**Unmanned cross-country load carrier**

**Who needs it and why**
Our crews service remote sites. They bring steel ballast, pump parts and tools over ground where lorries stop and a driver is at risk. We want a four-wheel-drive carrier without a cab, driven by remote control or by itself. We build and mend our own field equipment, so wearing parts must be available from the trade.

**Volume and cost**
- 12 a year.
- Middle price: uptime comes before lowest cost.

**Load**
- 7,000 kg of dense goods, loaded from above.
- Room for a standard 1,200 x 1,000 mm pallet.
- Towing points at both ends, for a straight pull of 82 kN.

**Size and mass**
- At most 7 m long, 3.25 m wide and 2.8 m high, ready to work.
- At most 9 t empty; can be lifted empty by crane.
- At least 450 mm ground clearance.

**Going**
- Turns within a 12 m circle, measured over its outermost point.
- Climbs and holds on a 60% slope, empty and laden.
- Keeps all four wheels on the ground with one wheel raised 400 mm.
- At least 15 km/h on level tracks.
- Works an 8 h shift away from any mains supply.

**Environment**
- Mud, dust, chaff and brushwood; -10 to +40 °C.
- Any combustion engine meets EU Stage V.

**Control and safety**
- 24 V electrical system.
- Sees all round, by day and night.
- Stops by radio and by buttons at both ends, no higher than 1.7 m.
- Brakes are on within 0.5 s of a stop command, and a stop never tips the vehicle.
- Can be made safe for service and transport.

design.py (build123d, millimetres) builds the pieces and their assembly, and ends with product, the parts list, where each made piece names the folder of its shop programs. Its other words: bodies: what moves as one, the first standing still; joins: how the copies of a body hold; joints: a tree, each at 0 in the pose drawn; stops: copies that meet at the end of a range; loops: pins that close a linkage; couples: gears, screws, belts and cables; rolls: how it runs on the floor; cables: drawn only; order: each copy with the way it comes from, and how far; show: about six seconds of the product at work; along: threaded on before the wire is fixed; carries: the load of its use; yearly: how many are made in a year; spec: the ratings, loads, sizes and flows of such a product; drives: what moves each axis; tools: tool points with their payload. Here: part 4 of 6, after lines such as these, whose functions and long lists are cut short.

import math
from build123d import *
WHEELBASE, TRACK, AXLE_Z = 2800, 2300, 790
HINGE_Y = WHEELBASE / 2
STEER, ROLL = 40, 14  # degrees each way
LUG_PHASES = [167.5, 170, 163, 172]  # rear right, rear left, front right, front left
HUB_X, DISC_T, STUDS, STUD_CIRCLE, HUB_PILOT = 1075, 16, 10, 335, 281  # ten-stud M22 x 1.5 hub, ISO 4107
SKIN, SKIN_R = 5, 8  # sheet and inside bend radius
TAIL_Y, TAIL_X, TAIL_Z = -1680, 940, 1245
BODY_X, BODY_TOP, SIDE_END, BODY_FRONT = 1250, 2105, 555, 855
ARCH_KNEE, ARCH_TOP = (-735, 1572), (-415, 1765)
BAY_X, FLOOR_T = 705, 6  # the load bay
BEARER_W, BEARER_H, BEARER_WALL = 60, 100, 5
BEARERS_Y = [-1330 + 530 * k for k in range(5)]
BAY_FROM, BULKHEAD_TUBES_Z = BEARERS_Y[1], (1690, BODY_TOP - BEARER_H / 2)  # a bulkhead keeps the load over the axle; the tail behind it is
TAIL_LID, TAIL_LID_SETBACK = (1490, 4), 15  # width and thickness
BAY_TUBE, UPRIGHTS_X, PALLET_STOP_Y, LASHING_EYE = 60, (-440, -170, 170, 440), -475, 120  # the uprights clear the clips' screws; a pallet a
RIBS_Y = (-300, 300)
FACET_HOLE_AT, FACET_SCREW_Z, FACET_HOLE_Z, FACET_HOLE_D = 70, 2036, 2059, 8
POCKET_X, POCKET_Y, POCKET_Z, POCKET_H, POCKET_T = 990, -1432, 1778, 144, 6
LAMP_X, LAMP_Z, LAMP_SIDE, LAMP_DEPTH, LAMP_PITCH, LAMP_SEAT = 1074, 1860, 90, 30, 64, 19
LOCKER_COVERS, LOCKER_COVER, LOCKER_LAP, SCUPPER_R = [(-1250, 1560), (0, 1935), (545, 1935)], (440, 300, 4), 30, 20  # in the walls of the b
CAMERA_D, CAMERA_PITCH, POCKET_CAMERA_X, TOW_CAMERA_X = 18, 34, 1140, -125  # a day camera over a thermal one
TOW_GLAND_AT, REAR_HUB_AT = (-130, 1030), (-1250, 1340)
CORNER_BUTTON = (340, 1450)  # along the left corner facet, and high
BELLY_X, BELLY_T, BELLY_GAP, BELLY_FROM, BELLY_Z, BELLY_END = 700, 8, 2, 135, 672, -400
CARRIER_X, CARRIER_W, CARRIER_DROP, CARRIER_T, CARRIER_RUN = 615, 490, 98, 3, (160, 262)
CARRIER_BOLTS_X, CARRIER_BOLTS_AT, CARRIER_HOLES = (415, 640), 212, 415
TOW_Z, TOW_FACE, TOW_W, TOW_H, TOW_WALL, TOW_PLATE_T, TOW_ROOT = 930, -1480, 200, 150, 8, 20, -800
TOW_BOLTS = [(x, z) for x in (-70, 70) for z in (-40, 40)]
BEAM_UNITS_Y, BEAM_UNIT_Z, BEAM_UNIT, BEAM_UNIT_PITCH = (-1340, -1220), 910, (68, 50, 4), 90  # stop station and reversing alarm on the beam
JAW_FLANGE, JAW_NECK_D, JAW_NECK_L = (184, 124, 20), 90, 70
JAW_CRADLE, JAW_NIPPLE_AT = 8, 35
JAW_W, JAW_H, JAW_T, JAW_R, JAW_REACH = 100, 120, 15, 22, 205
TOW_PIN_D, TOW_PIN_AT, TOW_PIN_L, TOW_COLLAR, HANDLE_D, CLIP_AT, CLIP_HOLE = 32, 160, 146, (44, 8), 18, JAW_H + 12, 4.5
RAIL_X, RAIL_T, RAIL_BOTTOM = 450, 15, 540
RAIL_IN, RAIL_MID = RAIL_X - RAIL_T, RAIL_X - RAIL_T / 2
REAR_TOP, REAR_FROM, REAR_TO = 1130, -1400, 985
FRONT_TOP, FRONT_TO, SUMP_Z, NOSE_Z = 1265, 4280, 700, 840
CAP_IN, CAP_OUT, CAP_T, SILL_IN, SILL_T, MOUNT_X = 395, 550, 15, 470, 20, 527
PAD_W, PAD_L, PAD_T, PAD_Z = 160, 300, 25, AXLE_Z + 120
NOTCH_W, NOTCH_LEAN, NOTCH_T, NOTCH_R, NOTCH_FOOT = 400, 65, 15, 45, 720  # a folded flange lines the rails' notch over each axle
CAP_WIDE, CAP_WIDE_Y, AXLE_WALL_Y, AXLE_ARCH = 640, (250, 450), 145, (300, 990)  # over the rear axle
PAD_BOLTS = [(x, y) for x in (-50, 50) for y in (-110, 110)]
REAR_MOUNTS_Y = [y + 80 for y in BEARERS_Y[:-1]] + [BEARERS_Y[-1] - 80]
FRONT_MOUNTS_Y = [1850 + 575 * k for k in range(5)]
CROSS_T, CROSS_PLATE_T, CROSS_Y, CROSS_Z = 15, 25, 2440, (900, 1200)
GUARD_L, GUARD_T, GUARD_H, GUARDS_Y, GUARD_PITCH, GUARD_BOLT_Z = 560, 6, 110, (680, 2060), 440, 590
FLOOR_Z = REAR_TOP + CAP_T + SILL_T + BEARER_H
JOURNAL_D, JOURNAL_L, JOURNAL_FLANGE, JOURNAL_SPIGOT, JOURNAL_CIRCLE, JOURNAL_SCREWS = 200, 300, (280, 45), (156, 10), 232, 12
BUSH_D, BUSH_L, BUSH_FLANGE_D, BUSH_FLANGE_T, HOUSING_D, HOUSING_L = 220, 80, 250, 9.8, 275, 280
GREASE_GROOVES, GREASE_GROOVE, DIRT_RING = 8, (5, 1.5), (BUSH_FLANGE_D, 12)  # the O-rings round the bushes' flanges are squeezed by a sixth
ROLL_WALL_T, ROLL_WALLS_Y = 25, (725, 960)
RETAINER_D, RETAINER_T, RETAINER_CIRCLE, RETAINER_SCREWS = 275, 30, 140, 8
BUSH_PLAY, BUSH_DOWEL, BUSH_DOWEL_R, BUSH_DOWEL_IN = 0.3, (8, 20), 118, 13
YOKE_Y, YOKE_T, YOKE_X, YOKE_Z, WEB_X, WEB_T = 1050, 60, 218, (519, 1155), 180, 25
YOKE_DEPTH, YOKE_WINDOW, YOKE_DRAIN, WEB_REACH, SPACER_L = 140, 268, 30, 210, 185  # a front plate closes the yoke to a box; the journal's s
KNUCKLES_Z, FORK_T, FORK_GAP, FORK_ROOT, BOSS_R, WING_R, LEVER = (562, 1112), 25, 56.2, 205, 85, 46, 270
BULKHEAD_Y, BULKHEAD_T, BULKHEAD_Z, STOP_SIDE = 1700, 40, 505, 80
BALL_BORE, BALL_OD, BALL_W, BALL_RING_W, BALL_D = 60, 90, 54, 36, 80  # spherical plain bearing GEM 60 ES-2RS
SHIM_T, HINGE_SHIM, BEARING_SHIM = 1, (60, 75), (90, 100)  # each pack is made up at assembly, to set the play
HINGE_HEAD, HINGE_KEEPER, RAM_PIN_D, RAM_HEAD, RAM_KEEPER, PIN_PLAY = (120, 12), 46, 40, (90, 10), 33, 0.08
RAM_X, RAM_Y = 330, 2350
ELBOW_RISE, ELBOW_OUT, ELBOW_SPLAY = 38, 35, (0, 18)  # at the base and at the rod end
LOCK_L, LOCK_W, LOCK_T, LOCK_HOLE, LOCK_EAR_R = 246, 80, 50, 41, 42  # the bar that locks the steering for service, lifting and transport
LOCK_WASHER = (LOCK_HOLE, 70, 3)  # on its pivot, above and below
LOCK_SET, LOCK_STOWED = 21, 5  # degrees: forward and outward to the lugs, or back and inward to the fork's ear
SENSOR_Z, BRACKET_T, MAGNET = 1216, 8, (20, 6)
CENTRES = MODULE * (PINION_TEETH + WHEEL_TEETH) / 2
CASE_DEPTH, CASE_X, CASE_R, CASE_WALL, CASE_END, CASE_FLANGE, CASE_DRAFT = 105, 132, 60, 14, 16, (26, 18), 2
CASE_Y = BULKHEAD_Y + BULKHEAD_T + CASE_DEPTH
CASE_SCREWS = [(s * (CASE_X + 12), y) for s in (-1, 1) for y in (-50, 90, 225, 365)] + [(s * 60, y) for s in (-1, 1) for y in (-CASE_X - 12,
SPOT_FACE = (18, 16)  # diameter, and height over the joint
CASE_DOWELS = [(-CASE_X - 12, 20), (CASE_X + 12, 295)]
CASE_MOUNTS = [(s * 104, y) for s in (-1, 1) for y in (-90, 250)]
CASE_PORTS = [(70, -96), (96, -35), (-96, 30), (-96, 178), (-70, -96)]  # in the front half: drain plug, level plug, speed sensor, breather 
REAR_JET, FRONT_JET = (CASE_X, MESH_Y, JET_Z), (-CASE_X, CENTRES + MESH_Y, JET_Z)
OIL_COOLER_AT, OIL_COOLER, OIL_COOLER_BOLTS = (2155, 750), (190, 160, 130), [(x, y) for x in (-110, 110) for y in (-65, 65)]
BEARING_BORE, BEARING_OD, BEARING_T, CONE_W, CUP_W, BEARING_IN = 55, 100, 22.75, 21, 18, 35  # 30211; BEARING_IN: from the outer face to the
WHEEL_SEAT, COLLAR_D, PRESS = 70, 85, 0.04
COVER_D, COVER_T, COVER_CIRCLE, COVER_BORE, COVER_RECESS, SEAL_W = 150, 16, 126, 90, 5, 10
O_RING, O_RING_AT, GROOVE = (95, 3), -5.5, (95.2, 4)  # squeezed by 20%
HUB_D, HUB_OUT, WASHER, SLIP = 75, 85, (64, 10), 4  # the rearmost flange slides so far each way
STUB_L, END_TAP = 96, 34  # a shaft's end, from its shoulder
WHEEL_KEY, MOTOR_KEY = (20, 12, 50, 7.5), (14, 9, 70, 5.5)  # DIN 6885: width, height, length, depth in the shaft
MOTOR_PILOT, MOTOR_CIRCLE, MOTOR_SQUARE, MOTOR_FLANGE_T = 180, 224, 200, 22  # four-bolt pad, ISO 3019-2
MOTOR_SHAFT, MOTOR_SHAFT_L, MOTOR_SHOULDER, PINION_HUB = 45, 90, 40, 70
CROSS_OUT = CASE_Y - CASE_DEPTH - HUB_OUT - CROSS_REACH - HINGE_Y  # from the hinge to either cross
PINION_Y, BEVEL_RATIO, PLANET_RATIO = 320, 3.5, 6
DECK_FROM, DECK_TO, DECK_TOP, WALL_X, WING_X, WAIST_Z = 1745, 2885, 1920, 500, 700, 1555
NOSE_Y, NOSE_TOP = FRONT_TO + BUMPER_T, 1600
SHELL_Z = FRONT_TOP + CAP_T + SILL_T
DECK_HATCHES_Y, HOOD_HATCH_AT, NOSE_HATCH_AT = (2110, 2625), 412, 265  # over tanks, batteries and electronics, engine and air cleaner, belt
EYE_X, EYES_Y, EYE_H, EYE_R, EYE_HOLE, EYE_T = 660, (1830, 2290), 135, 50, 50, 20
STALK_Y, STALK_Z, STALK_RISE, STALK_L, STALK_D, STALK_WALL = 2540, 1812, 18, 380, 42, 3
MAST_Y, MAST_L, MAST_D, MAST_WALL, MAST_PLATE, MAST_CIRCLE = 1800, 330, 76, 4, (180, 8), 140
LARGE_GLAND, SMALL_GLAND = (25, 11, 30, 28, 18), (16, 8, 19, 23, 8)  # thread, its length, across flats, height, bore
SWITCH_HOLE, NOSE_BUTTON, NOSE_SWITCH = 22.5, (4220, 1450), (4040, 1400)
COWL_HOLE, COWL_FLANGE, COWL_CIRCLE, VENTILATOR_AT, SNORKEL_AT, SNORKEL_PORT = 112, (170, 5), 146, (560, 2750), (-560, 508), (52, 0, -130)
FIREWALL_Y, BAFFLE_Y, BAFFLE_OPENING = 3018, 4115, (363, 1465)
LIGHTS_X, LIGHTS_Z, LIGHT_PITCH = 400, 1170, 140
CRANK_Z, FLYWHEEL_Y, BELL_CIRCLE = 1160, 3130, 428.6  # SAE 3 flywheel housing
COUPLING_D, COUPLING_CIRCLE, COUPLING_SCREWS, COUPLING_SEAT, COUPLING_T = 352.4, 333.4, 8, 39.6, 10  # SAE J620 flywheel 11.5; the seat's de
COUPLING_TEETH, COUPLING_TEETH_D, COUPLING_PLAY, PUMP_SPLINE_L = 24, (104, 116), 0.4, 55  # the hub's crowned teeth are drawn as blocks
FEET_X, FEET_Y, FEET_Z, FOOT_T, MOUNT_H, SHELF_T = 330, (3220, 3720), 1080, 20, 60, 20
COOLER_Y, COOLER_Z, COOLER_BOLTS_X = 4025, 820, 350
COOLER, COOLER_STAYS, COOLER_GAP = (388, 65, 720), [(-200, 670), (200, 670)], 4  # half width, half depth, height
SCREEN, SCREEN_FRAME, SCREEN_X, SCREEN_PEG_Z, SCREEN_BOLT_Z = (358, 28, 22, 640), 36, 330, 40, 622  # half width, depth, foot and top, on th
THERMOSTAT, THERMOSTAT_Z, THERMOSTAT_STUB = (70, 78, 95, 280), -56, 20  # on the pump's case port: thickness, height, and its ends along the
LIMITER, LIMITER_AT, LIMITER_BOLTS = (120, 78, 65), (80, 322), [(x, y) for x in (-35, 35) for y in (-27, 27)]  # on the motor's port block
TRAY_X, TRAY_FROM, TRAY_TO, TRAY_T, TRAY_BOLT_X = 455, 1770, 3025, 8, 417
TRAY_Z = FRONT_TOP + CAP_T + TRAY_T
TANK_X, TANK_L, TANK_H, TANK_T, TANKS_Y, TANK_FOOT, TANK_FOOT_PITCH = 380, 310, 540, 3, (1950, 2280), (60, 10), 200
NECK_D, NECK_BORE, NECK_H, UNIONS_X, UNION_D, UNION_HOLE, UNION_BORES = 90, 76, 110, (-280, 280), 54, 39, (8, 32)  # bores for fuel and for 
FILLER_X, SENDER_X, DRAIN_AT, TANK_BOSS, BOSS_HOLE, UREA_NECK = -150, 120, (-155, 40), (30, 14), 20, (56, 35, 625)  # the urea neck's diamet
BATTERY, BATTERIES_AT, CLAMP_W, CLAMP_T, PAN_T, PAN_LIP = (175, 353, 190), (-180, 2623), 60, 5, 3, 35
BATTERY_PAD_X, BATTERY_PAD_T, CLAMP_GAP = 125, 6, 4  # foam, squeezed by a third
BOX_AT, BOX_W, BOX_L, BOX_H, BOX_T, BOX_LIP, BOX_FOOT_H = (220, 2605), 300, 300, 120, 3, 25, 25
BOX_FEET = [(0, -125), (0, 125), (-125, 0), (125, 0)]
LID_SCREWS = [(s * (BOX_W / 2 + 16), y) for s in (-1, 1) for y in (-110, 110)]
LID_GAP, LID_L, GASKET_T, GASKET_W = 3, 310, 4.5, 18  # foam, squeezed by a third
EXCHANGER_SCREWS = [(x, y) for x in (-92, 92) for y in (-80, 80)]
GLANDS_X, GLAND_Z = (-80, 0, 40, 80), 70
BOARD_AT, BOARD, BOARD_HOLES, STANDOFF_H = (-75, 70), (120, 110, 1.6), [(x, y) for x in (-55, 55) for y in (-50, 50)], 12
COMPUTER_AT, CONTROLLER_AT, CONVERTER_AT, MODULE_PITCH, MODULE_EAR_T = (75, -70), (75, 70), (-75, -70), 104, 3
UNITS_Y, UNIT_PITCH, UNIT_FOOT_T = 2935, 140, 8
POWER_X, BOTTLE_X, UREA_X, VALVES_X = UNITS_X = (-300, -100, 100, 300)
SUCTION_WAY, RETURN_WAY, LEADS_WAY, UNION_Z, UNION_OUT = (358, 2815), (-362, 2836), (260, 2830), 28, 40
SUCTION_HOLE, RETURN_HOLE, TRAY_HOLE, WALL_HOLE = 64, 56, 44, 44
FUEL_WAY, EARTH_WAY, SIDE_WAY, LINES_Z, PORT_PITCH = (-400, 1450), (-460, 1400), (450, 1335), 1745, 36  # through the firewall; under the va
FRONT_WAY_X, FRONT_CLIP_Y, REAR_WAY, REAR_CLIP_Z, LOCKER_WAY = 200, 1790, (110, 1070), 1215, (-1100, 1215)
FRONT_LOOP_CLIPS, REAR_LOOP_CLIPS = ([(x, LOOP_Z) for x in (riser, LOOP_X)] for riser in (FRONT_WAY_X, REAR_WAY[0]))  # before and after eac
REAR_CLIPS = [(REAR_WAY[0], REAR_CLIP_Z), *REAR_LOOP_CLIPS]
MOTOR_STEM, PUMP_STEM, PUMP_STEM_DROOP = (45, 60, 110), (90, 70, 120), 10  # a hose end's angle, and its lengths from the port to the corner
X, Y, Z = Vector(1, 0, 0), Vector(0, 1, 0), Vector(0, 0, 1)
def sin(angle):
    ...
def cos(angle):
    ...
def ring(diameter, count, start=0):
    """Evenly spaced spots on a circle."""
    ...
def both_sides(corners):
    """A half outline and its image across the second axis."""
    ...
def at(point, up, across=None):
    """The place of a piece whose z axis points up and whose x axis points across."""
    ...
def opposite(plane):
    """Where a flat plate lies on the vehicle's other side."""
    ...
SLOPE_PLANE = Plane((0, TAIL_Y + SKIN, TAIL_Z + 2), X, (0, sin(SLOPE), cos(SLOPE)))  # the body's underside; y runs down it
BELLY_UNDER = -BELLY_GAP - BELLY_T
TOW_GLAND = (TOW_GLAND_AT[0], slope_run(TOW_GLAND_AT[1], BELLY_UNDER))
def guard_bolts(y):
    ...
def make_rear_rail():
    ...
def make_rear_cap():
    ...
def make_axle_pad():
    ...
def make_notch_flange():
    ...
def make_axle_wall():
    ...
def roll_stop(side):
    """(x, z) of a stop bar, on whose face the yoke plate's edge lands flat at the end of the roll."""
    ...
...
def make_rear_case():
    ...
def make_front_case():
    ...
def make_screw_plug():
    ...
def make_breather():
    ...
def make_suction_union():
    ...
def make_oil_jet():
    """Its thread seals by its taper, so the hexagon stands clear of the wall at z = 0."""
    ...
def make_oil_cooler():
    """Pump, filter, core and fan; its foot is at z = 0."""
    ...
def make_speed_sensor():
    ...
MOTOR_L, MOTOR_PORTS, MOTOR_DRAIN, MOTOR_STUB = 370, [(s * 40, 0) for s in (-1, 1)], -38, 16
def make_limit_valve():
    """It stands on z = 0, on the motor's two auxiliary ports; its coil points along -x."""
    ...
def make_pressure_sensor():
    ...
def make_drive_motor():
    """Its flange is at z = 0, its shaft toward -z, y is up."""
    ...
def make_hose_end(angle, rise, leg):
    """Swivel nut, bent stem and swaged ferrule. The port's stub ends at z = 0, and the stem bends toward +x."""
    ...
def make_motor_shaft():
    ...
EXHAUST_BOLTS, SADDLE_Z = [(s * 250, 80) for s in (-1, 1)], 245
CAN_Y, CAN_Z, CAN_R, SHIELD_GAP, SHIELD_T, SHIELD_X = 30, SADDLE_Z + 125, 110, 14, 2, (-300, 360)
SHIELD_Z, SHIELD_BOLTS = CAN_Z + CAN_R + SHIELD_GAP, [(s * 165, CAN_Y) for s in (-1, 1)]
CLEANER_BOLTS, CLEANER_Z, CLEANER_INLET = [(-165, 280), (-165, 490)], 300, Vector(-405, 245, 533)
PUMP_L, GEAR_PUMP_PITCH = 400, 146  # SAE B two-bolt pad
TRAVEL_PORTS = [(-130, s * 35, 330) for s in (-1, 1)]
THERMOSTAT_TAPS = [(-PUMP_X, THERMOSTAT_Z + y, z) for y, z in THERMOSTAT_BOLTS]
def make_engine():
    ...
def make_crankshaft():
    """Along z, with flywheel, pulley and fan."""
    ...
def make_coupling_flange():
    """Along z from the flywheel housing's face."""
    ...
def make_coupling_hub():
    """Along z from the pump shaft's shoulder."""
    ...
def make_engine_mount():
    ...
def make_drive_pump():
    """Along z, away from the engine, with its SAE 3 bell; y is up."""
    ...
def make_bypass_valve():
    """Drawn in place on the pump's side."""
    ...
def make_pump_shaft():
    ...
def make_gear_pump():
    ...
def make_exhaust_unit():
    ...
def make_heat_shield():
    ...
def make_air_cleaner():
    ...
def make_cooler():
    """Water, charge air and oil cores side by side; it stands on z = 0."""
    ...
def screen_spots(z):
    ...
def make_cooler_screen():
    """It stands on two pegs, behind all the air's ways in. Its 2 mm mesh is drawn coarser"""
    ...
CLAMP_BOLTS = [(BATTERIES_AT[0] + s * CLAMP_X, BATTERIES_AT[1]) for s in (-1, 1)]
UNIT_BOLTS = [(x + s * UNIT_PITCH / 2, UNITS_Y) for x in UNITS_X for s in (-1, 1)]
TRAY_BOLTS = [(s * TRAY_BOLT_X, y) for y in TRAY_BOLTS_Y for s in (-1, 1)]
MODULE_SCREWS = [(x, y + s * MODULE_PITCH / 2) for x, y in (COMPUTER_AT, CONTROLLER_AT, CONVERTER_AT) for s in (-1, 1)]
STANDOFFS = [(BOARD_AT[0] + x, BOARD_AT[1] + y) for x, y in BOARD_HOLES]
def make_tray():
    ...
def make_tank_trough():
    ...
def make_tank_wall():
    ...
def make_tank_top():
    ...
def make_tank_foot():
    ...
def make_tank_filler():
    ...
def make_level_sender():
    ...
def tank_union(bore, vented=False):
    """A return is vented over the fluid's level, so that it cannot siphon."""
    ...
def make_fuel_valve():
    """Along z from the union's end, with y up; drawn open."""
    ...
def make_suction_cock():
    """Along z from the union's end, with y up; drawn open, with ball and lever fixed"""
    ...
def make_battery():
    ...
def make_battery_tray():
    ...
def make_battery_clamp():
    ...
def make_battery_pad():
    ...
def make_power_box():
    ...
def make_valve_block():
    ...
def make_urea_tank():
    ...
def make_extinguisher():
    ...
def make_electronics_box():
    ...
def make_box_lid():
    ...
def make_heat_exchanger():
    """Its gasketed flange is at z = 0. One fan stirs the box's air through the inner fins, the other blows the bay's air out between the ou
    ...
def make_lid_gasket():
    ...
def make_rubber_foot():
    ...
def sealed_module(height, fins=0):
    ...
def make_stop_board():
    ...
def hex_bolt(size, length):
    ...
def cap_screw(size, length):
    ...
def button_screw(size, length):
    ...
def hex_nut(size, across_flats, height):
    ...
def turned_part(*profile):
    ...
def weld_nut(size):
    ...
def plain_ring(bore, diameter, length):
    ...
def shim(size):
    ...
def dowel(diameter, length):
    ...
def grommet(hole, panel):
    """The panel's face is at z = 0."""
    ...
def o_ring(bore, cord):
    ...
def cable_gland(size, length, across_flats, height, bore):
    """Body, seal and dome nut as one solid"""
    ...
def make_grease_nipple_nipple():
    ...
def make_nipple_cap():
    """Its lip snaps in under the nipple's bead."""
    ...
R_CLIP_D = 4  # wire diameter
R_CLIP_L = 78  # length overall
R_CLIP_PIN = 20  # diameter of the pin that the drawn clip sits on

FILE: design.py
def make_r_clip_clip():
    grip = (R_CLIP_PIN + R_CLIP_D) / 2 + 0.05  # the wire's middle, round the pin
    loop, bend = 2.4 * R_CLIP_D, 2 * R_CLIP_D
    # the bends before and behind the pin have their centres at (-x, y) and (x, y); the loop's is at (back, loop)
    y = 3.2 * R_CLIP_D
    x = math.sqrt((grip + bend) ** 2 - y ** 2)
    back = -x - math.sqrt((bend + loop) ** 2 - (y - loop) ** 2)
    f, g = loop / (loop + bend), grip / (grip + bend)
    tip = R_CLIP_L + back - loop - R_CLIP_D / 2
    with BuildPart() as clip:
        with BuildLine() as wire:
            Line((tip, 0), (back, 0))
            a = TangentArc((back, 0), (back + f * (-x - back), loop + f * (y - loop)), tangent=(-1, 0))
            b = TangentArc(a @ 1, (-g * x, g * y), tangent=a % 1)
            c = TangentArc(b @ 1, (g * x, g * y), tangent=b % 1)
            TangentArc(c @ 1, (x + 0.77 * bend, y - 0.64 * bend), tangent=c % 1)  # the lip
        with BuildSketch(Plane((tip, 0, 0), z_dir=(-1, 0, 0))):
            Circle(R_CLIP_D / 2)
        sweep(path=wire.line)
        chamfer(clip.faces().filter_by(Plane.YZ).sort_by(Axis.X)[-1].edges(), 0.2 * R_CLIP_D)
    return clip.part


P_CLIP_D = 14  # diameter of the cable, pipe or hose that it holds
P_CLIP_W = 12  # width of the steel band
P_CLIP_T = 0.8  # thickness of the band
P_CLIP_LINER = 1.5  # thickness of the rubber under the band
P_CLIP_BEND = 1.5  # inner radius of the upper leg's bend
P_CLIP_HOLE = 5.3  # screw hole
P_CLIP_HX = 14.0  # from the bundle's axis to the screw
P_CLIP_END = 20.0  # from the bundle's axis to the legs' end
P_CLIP_RUN = 6.48  # straight rubber on the lower leg
P_CLIP_ARC = 292  # how far the rubber goes round the loop
P_CLIP_WIDE = 14.4  # width over the rubber


def make_p_clip_band():
    r, b = P_CLIP_D / 2 + P_CLIP_LINER + P_CLIP_T / 2, P_CLIP_BEND + P_CLIP_T / 2  # to the middle of the band: the loop, the upper leg's bend
    zl, zu = r + P_CLIP_T / 2, 1.5 * P_CLIP_T + 0.2
    fall = math.asin((zl - zu - b) / (r + b))
    xb = (r + b) * math.cos(fall)
    deg = math.degrees(fall)
    with BuildPart() as band:
        with BuildLine(Plane.XZ) as path:
            Line((P_CLIP_END, P_CLIP_T / 2), (0, P_CLIP_T / 2))
            CenterArc((0, zl), r, -90, -270 - deg)
            CenterArc((xb, zu + b), b, 180 - deg, 90 + deg)
            Line((xb, zu), (P_CLIP_END, zu))
        with BuildSketch(Plane(origin=(P_CLIP_END, 0, P_CLIP_T / 2), x_dir=(0, 1, 0), z_dir=(-1, 0, 0))):
            Rectangle(P_CLIP_W, P_CLIP_T)
        sweep(path=path.line)
        with Locations((P_CLIP_HX, 0)):
            Cylinder(P_CLIP_HOLE / 2, 10, mode=Mode.SUBTRACT)
        fillet(band.edges().filter_by(Axis.Z).group_by(Axis.X)[-1], 0.4 * P_CLIP_W)  # the legs' rounded ends
    return band.part


def make_p_clip_liner():
    r = P_CLIP_D / 2 + P_CLIP_LINER  # the band's inside
    zl = r + P_CLIP_T
    with BuildPart() as liner:
        with BuildSketch(Plane.YZ) as channel:  # a channel that grips the band's edges
            with Locations((0, (P_CLIP_T + P_CLIP_LINER - 0.8) / 2)):
                Rectangle(P_CLIP_WIDE, P_CLIP_T + P_CLIP_LINER + 0.8)
            with Locations((0, P_CLIP_T / 2)):
                Rectangle(P_CLIP_W + 0.1, P_CLIP_T + 0.1, mode=Mode.SUBTRACT)
            with Locations((0, -0.5)):
                Rectangle(P_CLIP_W - 4, 1.2, mode=Mode.SUBTRACT)
        extrude(amount=P_CLIP_RUN)
        revolve(channel.sketch, axis=Axis((0, 0, zl), (0, 1, 0)), revolution_arc=P_CLIP_ARC)
        split(bisect_by=Plane.XY)  # the screw presses the lips flat on the face below
    return liner.part


# Places


def copies(piece, places):
    return [place * piece for place in places]


def pair(x, y=0, z=0):
    """Right and left, for a piece that is the same from both sides."""
    return [Pos(x, y, z), Pos(-x, y, z)]


def flipped_pair(z):
    """Right and left, for a level plate drawn on the right."""
    return [Pos(0, 0, z), Pos(0, 0, z) * Rot(0, 180, 0)]


def plate_pair(plane):
    middle = plane.offset(SKIN / 2)
    return [Location(middle), Location(opposite(middle))]


def spots_on(place, spots, z=0):
    return [place * Pos(x, y, z) for x, y in spots]


def on_shaft(y, way=1, z=AXLE_Z):
    """On a lengthwise axis, facing forward or back, with x (the keys) downward."""
    return at((0, y, z), Y * way, -Z)


SIDES, LEVEL, TURNED = (1, -1), Location(), Rot(0, 0, 180)
AXLES = [Pos(0, 0, AXLE_Z), Pos(0, WHEELBASE, AXLE_Z) * TURNED]
WHEELS = [(s, y) for y in (0, WHEELBASE) for s in SIDES]
ARMS = [Pos(0, y, AXLE_Z) * (LEVEL if s > 0 else TURNED) for s, y in WHEELS]
RIMS = [at((s * TRACK / 2, y, AXLE_Z), X * s, -Z) for s, y in WHEELS]
PADS = [Pos(s * RAIL_MID, y, PAD_Z) for s, y in WHEELS]
JAWS = [at((0, TOW_FACE, TOW_Z), -Y, X), at((0, NOSE_Y, TOW_Z), Y, -X)]
TOW_PINS = [Pos(0, y, TOW_Z + JAW_H / 2) for y in (TOW_FACE - TOW_PIN_AT, NOSE_Y + TOW_PIN_AT)]
LAMPS = [at((s * LAMP_X, POCKET_Y, LAMP_Z), -Y, X) for s in SIDES]
KNUCKLES = [Pos(0, HINGE_Y, KNUCKLES_Z[0]) * Rot(0, 180, 0), Pos(0, HINGE_Y, KNUCKLES_Z[1])]
FORK_OUT, RAM_Z = (FORK_GAP + FORK_T) / 2, KNUCKLES_Z[1]
HINGE_PINS = [Pos(0, HINGE_Y, z + FORK_OUT + FORK_T / 2) for z in KNUCKLES_Z]
RAM_BASES, RAM_ENDS = [Vector(s * RAM_X, RAM_Y, RAM_Z) for s in SIDES], [Vector(s * LEVER, HINGE_Y, RAM_Z) for s in SIDES]
RAM_WAYS = [(end - base).normalized() for base, end in zip(RAM_BASES, RAM_ENDS)]
RAM_PINS = [at(point + up * (FORK_OUT + FORK_T / 2), up, way) for points, up, way in ((RAM_BASES, -Z, Y), (RAM_ENDS, Z, -Y)) for point in points]  # those under the tray are greased from below
BARRELS = [at(base, Z, way) for base, way in zip(RAM_BASES, RAM_WAYS)]
ELBOWS = [barrel * Pos(port) * Rot(0, 0, 180 - s * splay) for s, barrel in zip(SIDES, BARRELS) for port, splay in zip(RAM_PORTS, ELBOW_SPLAY)]
LOCK_PIVOT = Pos(-LEVER, HINGE_Y, KNUCKLES_Z[0] - FORK_GAP / 2)
LOCK_PINS = [HINGE_PINS[0] * at((*spot, 0), Z, way) for spot, way in (((-LEVER, 0), -Y), (LOCK_EAR, Y))]
LAY_Z, MOTOR_Z, THROUGH_Y = AXLE_Z + CENTRES, AXLE_Z + 2 * CENTRES, (JOURNAL_FRONT + JOURNAL_REAR) / 2
FRONT_CASE, REAR_CASE = at((0, CASE_Y, AXLE_Z), Y, -X), at((0, CASE_Y, AXLE_Z), -Y, X)
OUTPUT, LAYSHAFT, MOTOR_AXIS = on_shaft(CASE_Y), on_shaft(CASE_Y, 1, LAY_Z), on_shaft(CASE_Y, 1, MOTOR_Z)
ENDS = [on_shaft(y + way * shoulder, way) for y, shoulder in ((CASE_Y, SHOULDER), (THROUGH_Y, THROUGH_SHOULDER)) for way in SIDES]  # output front and rear, through shaft front and rear
LAY_ENDS = [on_shaft(CASE_Y + way * SHOULDER, way, LAY_Z) for way in SIDES]
BEARINGS = [end * Pos(0, 0, BEARING_T) * Rot(180, 0, 0) for end in ENDS + LAY_ENDS]
COVERS = [end * Pos(0, 0, BEARING_IN) for end in (*ENDS[:3], LAY_ENDS[1])]
RETAINER = ENDS[3] * Pos(0, 0, BEARING_IN)
SPIGOTS = [*COVERS[:3], RETAINER, COVERS[3]]
WASHERS = [*[end * Pos(0, 0, CONE_W + WASHER_AT) for end in ENDS[:3]], ENDS[3] * Pos(0, 0, STUB_L), on_shaft(CASE_Y + GEAR_MID + PINION_ENDS[0], -1, MOTOR_Z)]
JETS = [REAR_CASE * at(REAR_JET, X, Z), FRONT_CASE * at(FRONT_JET, -X, Z)]
OIL_COOLER_PLACE, COOLER_PLACE = at((RAIL_IN, *OIL_COOLER_AT), -X, Y), Pos(0, COOLER_Y, COOLER_Z)
COOLER_BUFFERS = [COOLER_PLACE * at((x, COOLER[1], z), Y) for x, z in COOLER_STAYS]
CROSSES = [at((0, HINGE_Y - way * CROSS_OUT, AXLE_Z), Y * way, X) for way in SIDES]
FLANGE_FACES = [end * Pos(0, 0, CONE_W + HUB_L) for end in ENDS] + [on_shaft(PINION_Y), on_shaft(WHEELBASE - PINION_Y, -1)]
ENGINE, PUMP = Pos(0, FLYWHEEL_Y, CRANK_Z), at((0, FLYWHEEL_Y, CRANK_Z), -Y, X)
CRANK = at((0, FLYWHEEL_Y, CRANK_Z), Y, X)
PUMP_WASHER = CRANK * Pos(0, 0, PUMP_SPLINE_L + 0.5)
LIMIT_VALVE = Pos(0, CASE_Y + CASE_DEPTH + LIMITER_AT[1], MOTOR_Z + LIMITER_AT[0])
TRANSDUCER = LIMIT_VALVE * at((LIMITER[0] / 2, 0, LIMITER[2] / 2), X)
MOTOR_END = CASE_Y + CASE_DEPTH + MOTOR_L + MOTOR_STUB
MOTOR_HOSE_ENDS = [at((x, MOTOR_END, MOTOR_Z), Y, -X) for x, _ in MOTOR_PORTS]
PUMP_HOSE_ENDS = [PUMP * at(port, -X, (0, -sin(PUMP_STEM_DROOP), cos(PUMP_STEM_DROOP))) for port in TRAVEL_PORTS]
ENGINE_FEET = [(s * FEET_X, y) for s in SIDES for y in FEET_Y]
TANKS = [Pos(0, y, TRAY_Z + TANK_FOOT[1]) for y in TANKS_Y]
SENDERS, DRAINS = [tank * Pos(SENDER_X, 0, TANK_H + TANK_T) for tank in TANKS], [tank * at((*DRAIN_AT, 0), -Z) for tank in TANKS]
RETURNS, OUTLETS = ([tank * Pos(x, 0, TANK_H + TANK_T) for tank in TANKS] for x in UNIONS_X)
FUEL_VALVE, SUCTION_COCK = (outlet * at((0, UNION_OUT, UNION_Z), Y, -X) for outlet in OUTLETS)
BOX = Pos(*BOX_AT, TRAY_Z + BOX_FOOT_H)
LID_TOP = BOX * Pos(0, 0, BOX_H + LID_GAP + BOX_T)
HATCHES = [Pos(0, y, DECK_TOP) for y in DECK_HATCHES_Y] + [Location(roof) * Pos(0, run, SKIN) for roof, run in ((HOOD_PLANE, HOOD_HATCH_AT), (NOSE_PLANE, NOSE_HATCH_AT))]
STALKS = [at((s * WING_X, STALK_Y, STALK_Z), (s * cos(STALK_RISE), 0, sin(STALK_RISE)), (-s * sin(STALK_RISE), 0, cos(STALK_RISE))) for s in SIDES]
SWITCH_Y = 2 * DECK_MID - STALK_Y
MODE_LAMPS = [at((s * WING_X, SWITCH_Y, STALK_Z), X * s, Y) for s in SIDES]
BUTTONS = [at((s * WALL_X, *NOSE_BUTTON), X * s, Y) for s in SIDES] + [Location(opposite(CORNER_FACE)) * Pos(*CORNER_BUTTON, -SKIN) * Rot(180, 0, 0)]
BEAM_UNITS = [at((-TOW_W / 2, y, BEAM_UNIT_Z), -X, Y) for y in BEAM_UNITS_Y]
KEY_SWITCH, ISOLATOR = (at((s * WALL_X, *NOSE_SWITCH), X * s, Y) for s in SIDES)
VENTILATOR, SNORKEL = COWLS = Pos(*VENTILATOR_AT, DECK_TOP), Location(HOOD_PLANE) * Pos(*SNORKEL_AT, SKIN)
LOCKERS = [at((s * BAY_X, y, z), X * -s, Y) for s in SIDES for y, z in LOCKER_COVERS]
REAR_HUBS = [at((s * (BAY_X + SKIN), *REAR_HUB_AT), X * s, Z) for s in SIDES]
REAR_CAMERAS = [at((s * POCKET_CAMERA_X, POCKET_Y, POCKET_Z + POCKET_H / 2), -Y) for s in SIDES] + [at((TOW_CAMERA_X, TOW_FACE, TOW_Z), -Y)]
DAY_CAMERAS, THERMAL_CAMERAS = ([Pos(0, 0, s * CAMERA_PITCH / 2) * middle for middle in REAR_CAMERAS] for s in SIDES)
FACET_SCREW = CORNER_FACE.from_local_coords((FACET_HOLE_AT, FACET_SCREW_Z, SKIN))
JAW_NIPPLES = [jaw * at((JAW_NECK_D / 2, 0, JAW_FLANGE[2] + JAW_NIPPLE_AT), X) for jaw in JAWS]
BUSHES = [on_shaft(JOURNAL_REAR + 10 + HOUSING_L), on_shaft(JOURNAL_REAR + 10, -1)]
CARRIER_BOLTS = [Location(SLOPE_PLANE) * Pos(x, CARRIER_BOLTS_AT, -BELLY_GAP) for x in CARRIER_BOLTS_X]
BUMPER_UNITS = [at((x, NOSE_Y, LIGHTS_Z), Y, X) for x in LIGHTS]
CLIPS = [at((s * FRONT_WAY_X, FRONT_CLIP_Y, TRAY_Z - TRAY_T), -Z, X * -s) for s in SIDES]
CLIPS += [at((s * x, y, z), way, X * s) for y, way, spots in ((BODY_FRONT, Y, REAR_CLIPS), (DECK_FROM, -Y, FRONT_LOOP_CLIPS)) for x, z in spots for s in SIDES]
MAST_TOP = Pos(0, MAST_Y, DECK_TOP + MAST_L)
UNDER = Rot(180, 0, 0)
BELLY_GLAND = Location(SLOPE_PLANE) * Pos(*TOW_GLAND, BELLY_UNDER) * UNDER
BACKING_PLATES = [at((s * (WING_X - SKIN), STALK_Y, STALK_Z), X * -s, Y) for s in SIDES] + [Pos(0, MAST_Y, DECK_TOP - SKIN) * UNDER]

if __name__ == "__main__":
    assembly = Compound(children=[
        *copies(make_rear_rail(), pair(RAIL_MID)),  # Rear rail
        *copies(make_rear_cap(), flipped_pair(REAR_TOP + CAP_T / 2)),  # Rear cap
        *copies(make_axle_pad(), PADS),  # Axle pad
        *copies(make_notch_flange(), [Pos(s * RAIL_MID, y, 0) for s, y in WHEELS]),  # Notch flange
        *copies(make_axle_wall(), [turn * Pos(0, AXLE_WALL_Y, 0) for turn in (LEVEL, TURNED)]),  # Axle wall
        *copies(make_roll_wall(), [Pos(0, y, 0) for y in ROLL_WALLS_Y]),  # Roll wall
        Pos(0, TOW_ROOT, 0) * make_tow_wall(),  # Tow wall-1
        make_belly_plate(),  # Belly plate-1
        *copies(weld_nut(12), CARRIER_BOLTS),  # Carrier nut
        *copies(make_belly_cheek(), pair(BELLY_X - SKIN / 2)),  # Belly cheek

        at((0, TOW_FACE + TOW_PLATE_T, TOW_Z), Y, X) * make_tow_beam(),  # Tow beam-1
        at((0, TOW_FACE, TOW_Z), Y, X) * make_tow_plate(),  # Tow plate-1
        BEAM_UNITS[0] * make_stop_station(),  # Stop station-1
        BEAM_UNITS[1] * make_reversing_alarm(),  # Reversing alarm-1
        *copies(cap_screw(6, 12), [unit * Pos(s * BEAM_UNIT_PITCH / 2, 0, BEAM_UNIT[2]) for unit in BEAM_UNITS for s in SIDES]),  # Beam screw
        *copies(make_belly_guard(), [Pos(0, y, 0) for y in GUARDS_Y]),  # Belly guard
        *copies(hex_bolt(12, 20), [at((s * (RAIL_X + GUARD_T), y, z), X * s) for mid in GUARDS_Y for s in SIDES for y, z in guard_bolts(mid)]),  # Guard bolt
        *copies(make_jaw_flange(), JAWS),  # Jaw flange
        *copies(make_jaw_neck(), [jaw * Pos(0, 0, JAW_FLANGE[2]) for jaw in JAWS]),  # Jaw neck
        *copies(make_tow_jaw(), JAWS),  # Tow jaw
        *copies(hex_bolt(16, 40), [p for jaw in JAWS for p in spots_on(jaw, TOW_BOLTS, JAW_FLANGE[2])]),  # Jaw bolt
        *copies(make_tow_pin(), TOW_PINS),  # Tow pin
        *copies(make_pin_handle(), [pin * Pos(0, 0, TOW_COLLAR[1]) for pin in TOW_PINS]),  # Pin handle
        *copies(make_r_clip_clip(), [pin * Pos(0, 0, -CLIP_AT) * TURNED for pin in TOW_PINS]),  # R-clip
        *copies(make_nipple_cap(), JAW_NIPPLES),  # Nipple cap

        at((0, JOURNAL_REAR + 10, AXLE_Z), Y, Z) * make_roll_housing(),  # Roll housing-1
        *copies(make_roll_bush(), BUSHES),  # Roll bush
        *copies(o_ring(*DIRT_RING), [bush * Pos(0, 0, 5) for bush in BUSHES]),  # Dirt ring
        *copies(dowel(*BUSH_DOWEL), [bush * Pos(BUSH_DOWEL_R, 0, -BUSH_DOWEL_IN) for bush in BUSHES]),  # Bush dowel
        *copies(make_roll_stop(), [at((roll_stop(s)[0], ROLL_WALLS_Y[0], roll_stop(s)[1]), Y, (cos(ROLL), 0, -s * sin(ROLL))) for s in SIDES]),  # Roll stop
        on_shaft(JOURNAL_REAR) * make_journal(),  # Journal-1
        *copies(cap_screw(20, 85), spots_on(on_shaft(YOKE_Y + YOKE_T), ring(JOURNAL_CIRCLE, JOURNAL_SCREWS, 15))),  # Journal screw
        RETAINER * make_roll_retainer(),  # Roll retainer-1
        *copies(cap_screw(16, 55), spots_on(RETAINER, ring(RETAINER_CIRCLE, RETAINER_SCREWS, 22.5), RETAINER_T)),  # Retainer screw
        Pos(0, YOKE_Y, AXLE_Z) * make_yoke_plate(),  # Yoke plate-1
        *copies(make_yoke_web(), pair(WEB_X, YOKE_Y + YOKE_T)),  # Yoke web
        Pos(0, YOKE_Y + YOKE_T + YOKE_DEPTH, AXLE_Z) * make_yoke_front(),  # Yoke front-1
        *copies(make_fork_spacer(), [p for z in KNUCKLES_Z for p in pair(WEB_X, YOKE_Y + YOKE_T, z)]),  # Fork spacer
        *copies(make_fork_plate(), [Pos(0, HINGE_Y, z + s * FORK_OUT) for z in KNUCKLES_Z for s in (-1, 1)]),  # Fork plate
        *copies(make_tongue(), KNUCKLES),  # Tongue
        *copies(make_hinge_bearing_ring(), KNUCKLES),  # Hinge bearing ring
        *copies(make_hinge_bearing_ball(), KNUCKLES),  # Hinge bearing ball
        *copies(shim(HINGE_SHIM), [knuckle * turn * Pos(0, 0, BALL_W / 2) for knuckle in KNUCKLES for turn in (LEVEL, UNDER)]),  # Hinge shim
        *copies(make_hinge_pin(), HINGE_PINS),  # Hinge pin
        *copies(hex_bolt(12, 35), [pin * Pos(s * HINGE_KEEPER, 0, HINGE_HEAD[1]) for pin in HINGE_PINS for s in SIDES]),  # Hinge pin bolt
        *copies(make_steering_stop(), pair(LEVER * cos(STEER), BULKHEAD_Y - STOP_SIDE / 2, KNUCKLES_Z[0])),  # Steering stop
        LOCK_PIVOT * Pos(0, 0, LOCK_WASHER[2]) * Rot(0, 0, LOCK_STOWED - 90) * make_lock_bar(),  # Lock bar-1
        *copies(plain_ring(*LOCK_WASHER), [LOCK_PIVOT, LOCK_PIVOT * Pos(0, 0, LOCK_WASHER[2] + LOCK_T)]),  # Lock bar washer
        *copies(make_lock_lug(), [Pos(LOCK_LUG[0], HINGE_Y + LOCK_LUG[1], KNUCKLES_Z[0] + s * FORK_OUT) for s in SIDES]),  # Lock lug
        *copies(make_lock_pin(), LOCK_PINS),  # Lock pin
        *copies(make_cylinder_barrel(), BARRELS),  # Cylinder barrel
        *copies(make_cylinder_rod(), [at(end, Z, way) for end, way in zip(RAM_ENDS, RAM_WAYS)]),  # Cylinder rod
        *copies(make_port_elbow(), ELBOWS),  # Port elbow
        *copies(make_cylinder_pin(), RAM_PINS),  # Cylinder pin
        *copies(hex_bolt(10, 30), [pin * Pos(RAM_KEEPER, 0, RAM_HEAD[1]) for pin in RAM_PINS + LOCK_PINS]),  # Cylinder pin bolt
        *copies(make_grease_nipple_nipple(), [Pos(0, JOURNAL_REAR + 10 + HOUSING_L / 2, AXLE_Z + HOUSING_D / 2), *[at((0, HINGE_Y + 5 - BOSS_R, z), -Y) for z in KNUCKLES_Z],
                                       *[pin * Pos(0, 0, RAM_HEAD[1]) for pin in RAM_PINS], *JAW_NIPPLES]),  # Grease nipple
        Pos(0, HINGE_Y, 0) * make_sensor_bracket(),  # Sensor bracket-1
        *copies(hex_bolt(10, 25), [at((x, BULKHEAD_Y - BRACKET_T, z), -Y) for x, z in SENSOR_BOLTS]),  # Bracket bolt
        Pos(0, HINGE_Y, SENSOR_Z) * make_angle_sensor(),  # Angle sensor-1
        *copies(cap_screw(5, 16), pair(27, HINGE_Y, SENSOR_Z + BRACKET_T)),  # Sensor screw
        HINGE_PINS[1] * Pos(0, 0, HINGE_HEAD[1] - 3) * make_sensor_magnet(),  # Sensor magnet-1

        *copies(make_front_rail(), pair(RAIL_MID)),  # Front rail
        *copies(make_front_cap(), flipped_pair(FRONT_TOP + CAP_T / 2)),  # Front cap
        Pos(0, BULKHEAD_Y, 0) * make_hinge_bulkhead(),  # Hinge bulkhead-1
        Pos(0, FRONT_FROM, KNUCKLES_Z[0]) * make_bulkhead_rib(),  # Bulkhead rib-1
        Pos(0, CROSS_Y, 0) * make_cross_plate(),  # Cross plate-1
        *copies(make_cylinder_lug(), [side * Pos(RAM_X, RAM_Y, s * FORK_OUT) for side in flipped_pair(RAM_Z) for s in SIDES]),  # Cylinder lug
        *copies(make_engine_shelf(), flipped_pair(FEET_Z - MOUNT_H - SHELF_T / 2)),  # Engine shelf
        COOLER_PLACE * make_cooler_shelf(),  # Cooler shelf-1
        *copies(make_frame_baffle(), [side * Pos(0, COOLER_Y + COOLER[1] - 10, 0) for side in (LEVEL, Pos(-RAIL_IN - COOLER[0] - COOLER_GAP, 0, 0))]),  # Frame baffle
        make_sump_guard(),  # Sump guard-1
        Pos(0, FRONT_TO, 0) * make_bumper(),  # Bumper-1
        Pos(0, FRONT_TO, TOW_Z) * make_bumper_rib(),  # Bumper rib-1

        REAR_CASE * make_rear_case(),  # Rear case-1
        FRONT_CASE * make_front_case(),  # Front case-1
        *copies(cap_screw(10, 35), spots_on(FRONT_CASE, CASE_SCREWS, SPOT_FACE[1])),  # Case screw
        *copies(dowel(10, 30), spots_on(REAR_CASE, CASE_DOWELS, -12)),  # Case dowel
        *copies(hex_bolt(16, 60), spots_on(REAR_CASE, CASE_MOUNTS, CASE_DEPTH + BULKHEAD_T)),  # Case bolt
        *copies(make_screw_plug(), spots_on(FRONT_CASE, CASE_PORTS[:2], CASE_DEPTH) + [drain * Pos(0, 0, TANK_BOSS[1]) for drain in DRAINS]),  # Oil plug
        FRONT_CASE * Pos(*CASE_PORTS[2], CASE_DEPTH) * make_speed_sensor(),  # Speed sensor-1
        FRONT_CASE * Pos(*CASE_PORTS[3], CASE_DEPTH) * make_breather(),  # Breather-1
        FRONT_CASE * Pos(*CASE_PORTS[4], CASE_DEPTH) * make_suction_union(),  # Suction union-1
        *copies(make_oil_jet(), JETS),  # Oil jet
        OIL_COOLER_PLACE * make_oil_cooler(),  # Oil cooler-1
        *copies(hex_bolt(8, 20), spots_on(OIL_COOLER_PLACE, OIL_COOLER_BOLTS, UNIT_FOOT_T)),  # Oil cooler bolt
        OUTPUT * make_output_shaft(),  # Output shaft-1
        LAYSHAFT * make_layshaft(),  # Layshaft-1
        on_shaft(THROUGH_Y) * make_through_shaft(),  # Through shaft-1
        *copies(make_gear_wheel(), [OUTPUT * Pos(0, 0, -GEAR_MID), LAYSHAFT * Pos(0, 0, GEAR_MID)]),  # Gear wheel
        *copies(parallel_key(WHEEL_KEY), [shaft * Location(key_place(WHEEL_SEAT, WHEEL_KEY, way * WHEEL_KEY_AT)) for shaft, way in ((OUTPUT, -1), (LAYSHAFT, 1))]),  # Wheel key
        MOTOR_AXIS * Pos(0, 0, GEAR_MID) * make_motor_pinion(),  # Motor pinion-1
        MOTOR_AXIS * Location(key_place(MOTOR_SHAFT, MOTOR_KEY, MOTOR_SEAT)) * parallel_key(MOTOR_KEY),  # Motor key-1
        FRONT_CASE * Pos(0, 2 * CENTRES, CASE_DEPTH) * make_drive_motor(),  # Drive motor-1
        MOTOR_AXIS * Pos(0, 0, CASE_DEPTH) * make_motor_shaft(),  # Motor shaft-1
        *copies(cap_screw(16, 50), spots_on(FRONT_CASE, motor_bolts(), CASE_DEPTH + MOTOR_FLANGE_T)),  # Motor screw
        LIMIT_VALVE * make_limit_valve(),  # Limit valve-1
        *copies(cap_screw(10, 80), spots_on(LIMIT_VALVE, LIMITER_BOLTS, LIMITER[2])),  # Limit valve screw
        TRANSDUCER * make_pressure_sensor(),  # Pressure sensor-1
        *copies(make_bearing_cup(), BEARINGS),  # Bearing cup
        *copies(make_bearing_cone(), BEARINGS),  # Bearing cone
        *copies(shim(BEARING_SHIM), [cover * Pos(0, 0, BEARING_T - BEARING_IN) for cover in SPIGOTS]),  # Bearing shim
        *copies(o_ring(*O_RING), [cover * Pos(0, 0, O_RING_AT) for cover in SPIGOTS]),  # Cover ring
        *copies(make_seal_cover(), COVERS[:3]),  # Seal cover
        COVERS[3] * make_blind_cover(),  # Blind cover-1
        *copies(cap_screw(10, 30), [p for cover in COVERS for p in spots_on(cover, ring(COVER_CIRCLE, 4, 45), COVER_T)]),  # Cover screw
        *copies(make_shaft_seal(), [cover * Pos(0, 0, COVER_T) for cover in COVERS[:3]] + [RETAINER * Pos(0, 0, RETAINER_T)]),  # Shaft seal
        *copies(make_drive_flange(), [end * Pos(0, 0, CONE_W) for end in ENDS[:3]]),  # Drive flange
        ENDS[3] * Pos(0, 0, CONE_W) * make_slip_flange(),  # Slip flange-1
        *copies(make_end_washer(), [*WASHERS, PUMP_WASHER]),  # End washer
        *copies(hex_bolt(16, 40), [washer * Pos(0, 0, WASHER[1]) for washer in (*WASHERS, PUMP_WASHER)]),  # End bolt
        *copies(make_flange_yoke(), CROSSES),  # Flange yoke
        *copies(make_cardan_cross(), CROSSES),  # Cardan cross
        CROSSES[0] * make_cardan_sleeve(),  # Cardan sleeve-1
        CROSSES[1] * make_cardan_stub(),  # Cardan stub-1
        on_shaft(FRONT_FLANGE_Y) * make_front_cardan(),  # Front cardan-1
        on_shaft(PINION_Y) * make_rear_cardan(),  # Rear cardan-1
        *copies(cap_screw(12, 30), [p for face in FLANGE_FACES for p in spots_on(face, flange_bolts(), YOKE_FLANGE_T)]),  # Flange bolt

        *copies(make_axle_centre(), AXLES),  # Axle centre
        *copies(make_axle_arm(), ARMS),  # Axle arm
        *copies(make_axle_pinion(), [axle * at((0, 0, 0), Y, X) for axle in AXLES]),  # Axle pinion
        *copies(make_differential(), AXLES),  # Differential
        *copies(make_wheel_shaft(), ARMS),  # Wheel shaft
        *copies(make_wheel_bearing(), [arm * Pos(x, 0, 0) for arm in ARMS for x in (362, 940)]),  # Wheel bearing
        *copies(hex_bolt(24, 80), [p for pad in PADS for p in spots_on(pad, PAD_BOLTS, PAD_T + NOTCH_T)]),  # Axle bolt
        *copies(make_rim(), RIMS),  # Rim
        *copies(make_tyre(), [at((s * TRACK / 2, y, AXLE_Z), X, (0, cos(phase), sin(phase))) for (s, y), phase in zip(WHEELS, LUG_PHASES)]),  # Tyre
        *copies(make_wheel_nut(), [p for rim in RIMS for p in spots_on(rim, ring(STUD_CIRCLE, STUDS), HUB_X - TRACK / 2 + DISC_T)]),  # Wheel nut

        ENGINE * make_engine(),  # Engine-1
        CRANK * make_crankshaft(),  # Crankshaft-1
        CRANK * make_coupling_flange(),  # Coupling flange-1
        *copies(cap_screw(10, 25), [p * UNDER for p in spots_on(CRANK, ring(COUPLING_CIRCLE, COUPLING_SCREWS), COUPLING_SEAT - COUPLING_T)]),  # Coupling screw
        CRANK * make_coupling_hub(),  # Coupling hub-1
        *copies(make_engine_mount(), spots_on(LEVEL, ENGINE_FEET, FEET_Z - MOUNT_H)),  # Engine mount
        *copies(hex_bolt(16, 40), [p * UNDER for p in spots_on(LEVEL, ENGINE_FEET, FEET_Z - MOUNT_H - SHELF_T)] + spots_on(LEVEL, ENGINE_FEET, FEET_Z + FOOT_T)),  # Engine bolt
        PUMP * make_drive_pump(),  # Drive pump-1
        PUMP * make_pump_shaft(),  # Pump shaft-1
        *copies(cap_screw(10, 30), spots_on(PUMP, ring(BELL_CIRCLE, 12, 15), 14)),  # Bell screw
        PUMP * Pos(0, 0, PUMP_L) * make_gear_pump(),  # Gear pump-1
        *copies(hex_bolt(12, 35), [PUMP * Pos(s * GEAR_PUMP_PITCH / 2, 0, PUMP_L + 14) for s in SIDES]),  # Gear pump bolt
        PUMP * make_bypass_valve(),  # Bypass valve-1
        *copies(cap_screw(10, 90), [PUMP * at(Vector(spot) - X * THERMOSTAT[0], -X) for spot in THERMOSTAT_TAPS]),  # Bypass screw
        *copies(make_hose_end(*MOTOR_STEM), MOTOR_HOSE_ENDS),  # Motor hose end
        *copies(make_hose_end(*PUMP_STEM), PUMP_HOSE_ENDS),  # Pump hose end
        ENGINE * make_exhaust_unit(),  # Exhaust unit-1
        *copies(hex_bolt(12, 30), spots_on(ENGINE, EXHAUST_BOLTS, SADDLE_Z + 10)),  # Exhaust bolt
        ENGINE * make_heat_shield(),  # Heat shield-1
        *copies(hex_bolt(8, 12), spots_on(ENGINE, SHIELD_BOLTS, SHIELD_Z + SHIELD_T)),  # Shield bolt
        ENGINE * make_air_cleaner(),  # Air cleaner-1
        *copies(hex_bolt(10, 25), spots_on(ENGINE, CLEANER_BOLTS, CLEANER_Z + 8)),  # Cleaner bolt
        COOLER_PLACE * make_cooler(),  # Cooler-1
        *copies(hex_bolt(10, 25), spots_on(COOLER_PLACE, COOLER_BOLTS, 10)),  # Cooler bolt
        COOLER_PLACE * make_cooler_screen(),  # Cooler screen-1
        *copies(hex_bolt(8, 40), [COOLER_PLACE * at(Vector(spot) + Y * SCREEN[1], Y) for spot in screen_spots(SCREEN_BOLT_Z)]),  # Screen bolt

        Pos(0, 0, TRAY_Z) * make_tray(),  # Tray-1
        Pos(*SUCTION_WAY, TRAY_Z) * grommet(SUCTION_HOLE, TRAY_T),  # Suction grommet-1
        Pos(*RETURN_WAY, TRAY_Z) * grommet(RETURN_HOLE, TRAY_T),  # Return grommet-1
        Pos(*LEADS_WAY, TRAY_Z) * grommet(TRAY_HOLE, TRAY_T),  # Tray grommet-1
        *copies(hex_bolt(12, 30), spots_on(LEVEL, TRAY_BOLTS[:8], TRAY_Z + TANK_FOOT[1])),  # Tank bolt
        *copies(hex_bolt(12, 20), spots_on(LEVEL, TRAY_BOLTS[8:], TRAY_Z)),  # Tray bolt
        *copies(make_tank_trough(), TANKS),  # Tank trough
        *copies(make_tank_wall(), [tank * Pos(0, s * (TANK_L - TANK_T) / 2, 0) for tank in TANKS for s in SIDES]),  # Tank wall
        *copies(make_tank_top(), [tank * Pos(0, 0, TANK_H) for tank in TANKS]),  # Tank top
        *copies(make_tank_foot(), [tank * Pos(0, s * TANK_FOOT_PITCH / 2, -TANK_FOOT[1]) for tank in TANKS for s in SIDES]),  # Tank foot
        *copies(make_tank_filler(), [tank * Pos(FILLER_X, 0, TANK_H + TANK_T) for tank in TANKS]),  # Tank filler
        *copies(plain_ring(18, *TANK_BOSS), SENDERS + DRAINS),  # Tank boss
        *copies(make_level_sender(), [boss * Pos(0, 0, TANK_BOSS[1]) for boss in SENDERS]),  # Level sender
        OUTLETS[0] * tank_union(UNION_BORES[0]),  # Fuel union-1
        OUTLETS[1] * tank_union(UNION_BORES[1]),  # Oil union-1
        RETURNS[0] * tank_union(UNION_BORES[0], vented=True),  # Fuel return-1
        RETURNS[1] * tank_union(UNION_BORES[1], vented=True),  # Oil return-1
        FUEL_VALVE * make_fuel_valve(),  # Fuel valve-1
        SUCTION_COCK * make_suction_cock(),  # Suction cock-1
        *copies(make_battery(), [Pos(*BATTERIES_AT, TRAY_Z + PAN_T) * turn * Pos(-BATTERY[0] / 2, 0, 0) for turn in (LEVEL, TURNED)]),  # Battery
        Pos(*BATTERIES_AT, TRAY_Z) * make_battery_tray(),  # Battery tray-1
        Pos(*BATTERIES_AT, TRAY_Z + PAN_T) * make_battery_clamp(),  # Battery clamp-1
        *copies(make_battery_pad(), [Pos(*BATTERIES_AT, TRAY_Z + PAN_T) * p for p in pair(BATTERY_PAD_X, 0, BATTERY[2] + CLAMP_GAP)]),  # Battery pad
        *copies(hex_bolt(8, 16), spots_on(LEVEL, CLAMP_BOLTS, TRAY_Z + PAN_T + CLAMP_T)),  # Clamp bolt
        *copies(hex_bolt(8, 16), spots_on(LEVEL, UNIT_BOLTS, TRAY_Z + UNIT_FOOT_T)),  # Unit bolt

        Pos(POWER_X, UNITS_Y, TRAY_Z) * make_power_box(),  # Power box-1
        Pos(VALVES_X, UNITS_Y, TRAY_Z) * make_valve_block(),  # Valve block-1
        Pos(UREA_X, UNITS_Y, TRAY_Z) * make_urea_tank(),  # Urea tank-1
        Pos(BOTTLE_X, UNITS_Y, TRAY_Z) * make_extinguisher(),  # Extinguisher-1

        BOX * make_electronics_box(),  # Electronics box-1
        BOX * Pos(0, 0, BOX_H + LID_GAP) * make_box_lid(),  # Box lid-1
        BOX * Pos(0, 0, BOX_H + LID_GAP) * make_lid_gasket(),  # Lid gasket-1
        LID_TOP * make_heat_exchanger(),  # Heat exchanger-1
        *copies(plain_ring(5, 7.1, BOX_T + LID_GAP), spots_on(BOX, LID_SCREWS, BOX_H - BOX_T)),  # Lid standoff
        *copies(make_rubber_foot(), spots_on(BOX, BOX_FEET, -BOX_FOOT_H) + COOLER_BUFFERS),  # Rubber foot
        *copies(hex_bolt(8, 12), spots_on(BOX, BOX_FEET, BOX_T) + [buffer * Pos(0, 0, BOX_FOOT_H + SKIN) for buffer in COOLER_BUFFERS]),  # Foot bolt
        *copies(turned_part((2.5, -0.9), (3.2, -0.9), (3.2, 0), (4.35, 0), (4.35, 2), (2.5, 2)), [p * UNDER for p in spots_on(BOX, MODULE_SCREWS) + spots_on(LID_TOP, EXCHANGER_SCREWS, -BOX_T)]),  # Clinch nut
        *copies(cap_screw(5, 10), spots_on(BOX, MODULE_SCREWS, BOX_T + MODULE_EAR_T) + spots_on(LID_TOP, LID_SCREWS) + spots_on(LID_TOP, EXCHANGER_SCREWS, MODULE_EAR_T)),  # Box screw
        BOX * Pos(*COMPUTER_AT, BOX_T) * sealed_module(75, 8),  # Autonomy computer-1
        BOX * Pos(*CONTROLLER_AT, BOX_T) * sealed_module(85),  # Vehicle controller-1
        BOX * Pos(*CONVERTER_AT, BOX_T) * sealed_module(35),  # Converter-1
        *copies(plain_ring(3, 4.2, STANDOFF_H), spots_on(BOX, STANDOFFS)),  # Standoff
        BOX * Pos(*BOARD_AT, STANDOFF_H) * make_stop_board(),  # Stop board-1
        *copies(cap_screw(3, 6), spots_on(BOX, STANDOFFS, STANDOFF_H + BOARD[2])),  # Board screw
        *copies(cable_gland(*LARGE_GLAND), [BOX * at((x, BOX_L / 2, GLAND_Z), Y) for x in GLANDS_X] + [BELLY_GLAND]),  # Cable gland
        *copies(hex_nut(25, 30, 5), [BOX * at((x, BOX_L / 2 - BOX_T, GLAND_Z), -Y) for x in GLANDS_X]),  # Gland nut

        Pos(0, TAIL_Y, 0) * make_tail_plate(),  # Tail plate-1
        plate_pair(CORNER_FACE)[0] * make_corner_plate(),  # Corner plate-1
        plate_pair(CORNER_FACE)[1] * make_left_corner_plate(),  # Left corner plate-1
        make_front_wall(),  # Front wall-1
        *copies(make_side_plate(), pair(BODY_X - SKIN / 2)),  # Side plate
        Location(SLOPE_PLANE) * make_slope_plate(),  # Slope plate-1
        make_right_liner(),  # Right liner-1
        make_left_liner(),  # Left liner-1
        *copies(make_bay_wall(), pair(BAY_X + SKIN / 2)),  # Bay wall
        *copies(grommet(WALL_HOLE, SKIN), [at((s * BAY_X, *LOCKER_WAY), X * -s) for s in SIDES] + [at((x, FIREWALL_Y, z), -Y) for x, z in FIREWALL_WAYS]
                + [at((x, BAFFLE_Y, z), -Y) for x, z in both_sides([SIDE_WAY])]),  # Wall grommet
        *copies(make_locker_cover(), LOCKERS),  # Locker cover
        *copies(button_screw(6, 10), [p for cover in LOCKERS for p in spots_on(cover, LOCKER_SCREWS, LOCKER_COVER[2])] + spots_on(LEVEL, TAIL_LID_SCREWS, BODY_TOP + TAIL_LID[1])),  # Locker screw
        *copies(button_screw(6, 10), [at((s * FACET_SCREW.X, FACET_SCREW.Y, FACET_SCREW.Z), X * s - Y) for s in SIDES]),  # Facet screw
        *copies(make_side_deck(), flipped_pair(BODY_TOP - SKIN / 2)),  # Side deck
        *copies(make_body_rib(), [p for y in RIBS_Y for p in pair((BODY_X + BAY_X) / 2, y, (BODY_TOP + ARCH_TOP[1]) / 2)]),  # Body rib
        Pos(0, 0, FLOOR_Z) * make_load_floor(),  # Load floor-1
        Pos(0, 0, FLOOR_Z) * make_tail_floor(),  # Tail floor-1
        Pos(0, BAY_FROM, 0) * make_bay_bulkhead(),  # Bay bulkhead-1
        at((-BAY_X, PALLET_STOP_Y - BAY_TUBE / 2, FLOOR_Z + FLOOR_T + BAY_TUBE / 2), X, Y) * make_pallet_stop(),  # Pallet stop-1
        *copies(make_wall_upright(), [Pos(x, INSIDE[3][1] - BAY_TUBE / 2, FLOOR_Z + FLOOR_T) for x in UPRIGHTS_X]),  # Wall upright
        *copies(make_lashing_eye(), [p * turn for y, turn in ((BAY_FROM, LEVEL), (INSIDE[3][1], TURNED)) for p in pair(BAY_X - 80, y, FLOOR_Z + FLOOR_T)]),  # Lashing eye
        Pos(0, 0, BODY_TOP) * make_tail_lid(),  # Tail lid-1
        *copies(make_cross_tube(), [at((-BAY_X, y, FLOOR_Z - BEARER_H / 2), X, Y) for y in BEARERS_Y]
                + [at((-BAY_X, y, BODY_TOP - BEARER_H / 2), X, Y) for y in (INSIDE[0][1] + BEARER_W / 2, INSIDE[3][1] - BEARER_W / 2)]
                + [at((-BAY_X, BAY_FROM - SKIN - BEARER_W / 2, z), X, Y) for z in BULKHEAD_TUBES_Z]),  # Cross tube
        *copies(make_rear_sill(), flipped_pair(REAR_TOP + CAP_T + SILL_T / 2)),  # Rear sill
        *copies(make_lamp_pocket(), flipped_pair(POCKET_Z + POCKET_H / 2)),  # Lamp pocket
        *copies(make_pocket_lid(), flipped_pair(POCKET_Z - POCKET_T / 2) + flipped_pair(POCKET_Z + POCKET_H + POCKET_T / 2)),  # Pocket lid
        *copies(make_tail_lamp(), LAMPS),  # Tail lamp
        *copies(cap_screw(6, 25), [lamp * Pos(s * LAMP_PITCH / 2, 0, LAMP_SEAT) for lamp in LAMPS for s in SIDES]),  # Lamp screw
        *copies(make_rear_camera(), DAY_CAMERAS),  # Rear camera
        *copies(make_rear_camera(), THERMAL_CAMERAS),  # Thermal camera
        *copies(hex_nut(CAMERA_D, 24, 4), [camera * Pos(0, 0, -panel) * UNDER for camera, panel in zip(DAY_CAMERAS + THERMAL_CAMERAS, (POCKET_T, POCKET_T, TOW_PLATE_T) * 2)]),  # Camera nut
        *copies(sealed_module(45), REAR_HUBS),  # Rear hub
        *copies(cap_screw(5, 8), [hub * Pos(0, s * MODULE_PITCH / 2, MODULE_EAR_T) for hub in REAR_HUBS for s in SIDES]),  # Hub screw
        make_plate_carrier(),  # Plate carrier-1
        *copies(hex_bolt(12, 25), [nut * Pos(0, 0, -BELLY_T - CARRIER_T) * UNDER for nut in CARRIER_BOLTS]),  # Carrier bolt
        *copies(make_lifting_eye(), [p for y in EYES_Y for p in pair(EYE_X, y, DECK_TOP)] + [p for y in BEARERS_Y[::3] for p in pair(BAY_X - 80, y, FLOOR_Z + FLOOR_T)]),  # Lifting eye
        *copies(hex_bolt(14, 35), [p for y in REAR_MOUNTS_Y for p in pair(MOUNT_X, y, FLOOR_Z - BEARER_H)] + [p * UNDER for y in FRONT_MOUNTS_Y for p in pair(MOUNT_X, y, FRONT_TOP)]),  # Body bolt

        *copies(make_front_sill(), flipped_pair(SHELL_Z - SILL_T / 2)),  # Front sill
        *copies(make_deck_side(), [Pos(0, DECK_MID, 0) * turn for turn in (LEVEL, TURNED)]),  # Deck side
        Pos(0, DECK_FROM, 0) * make_deck_wall(),  # Deck wall-1
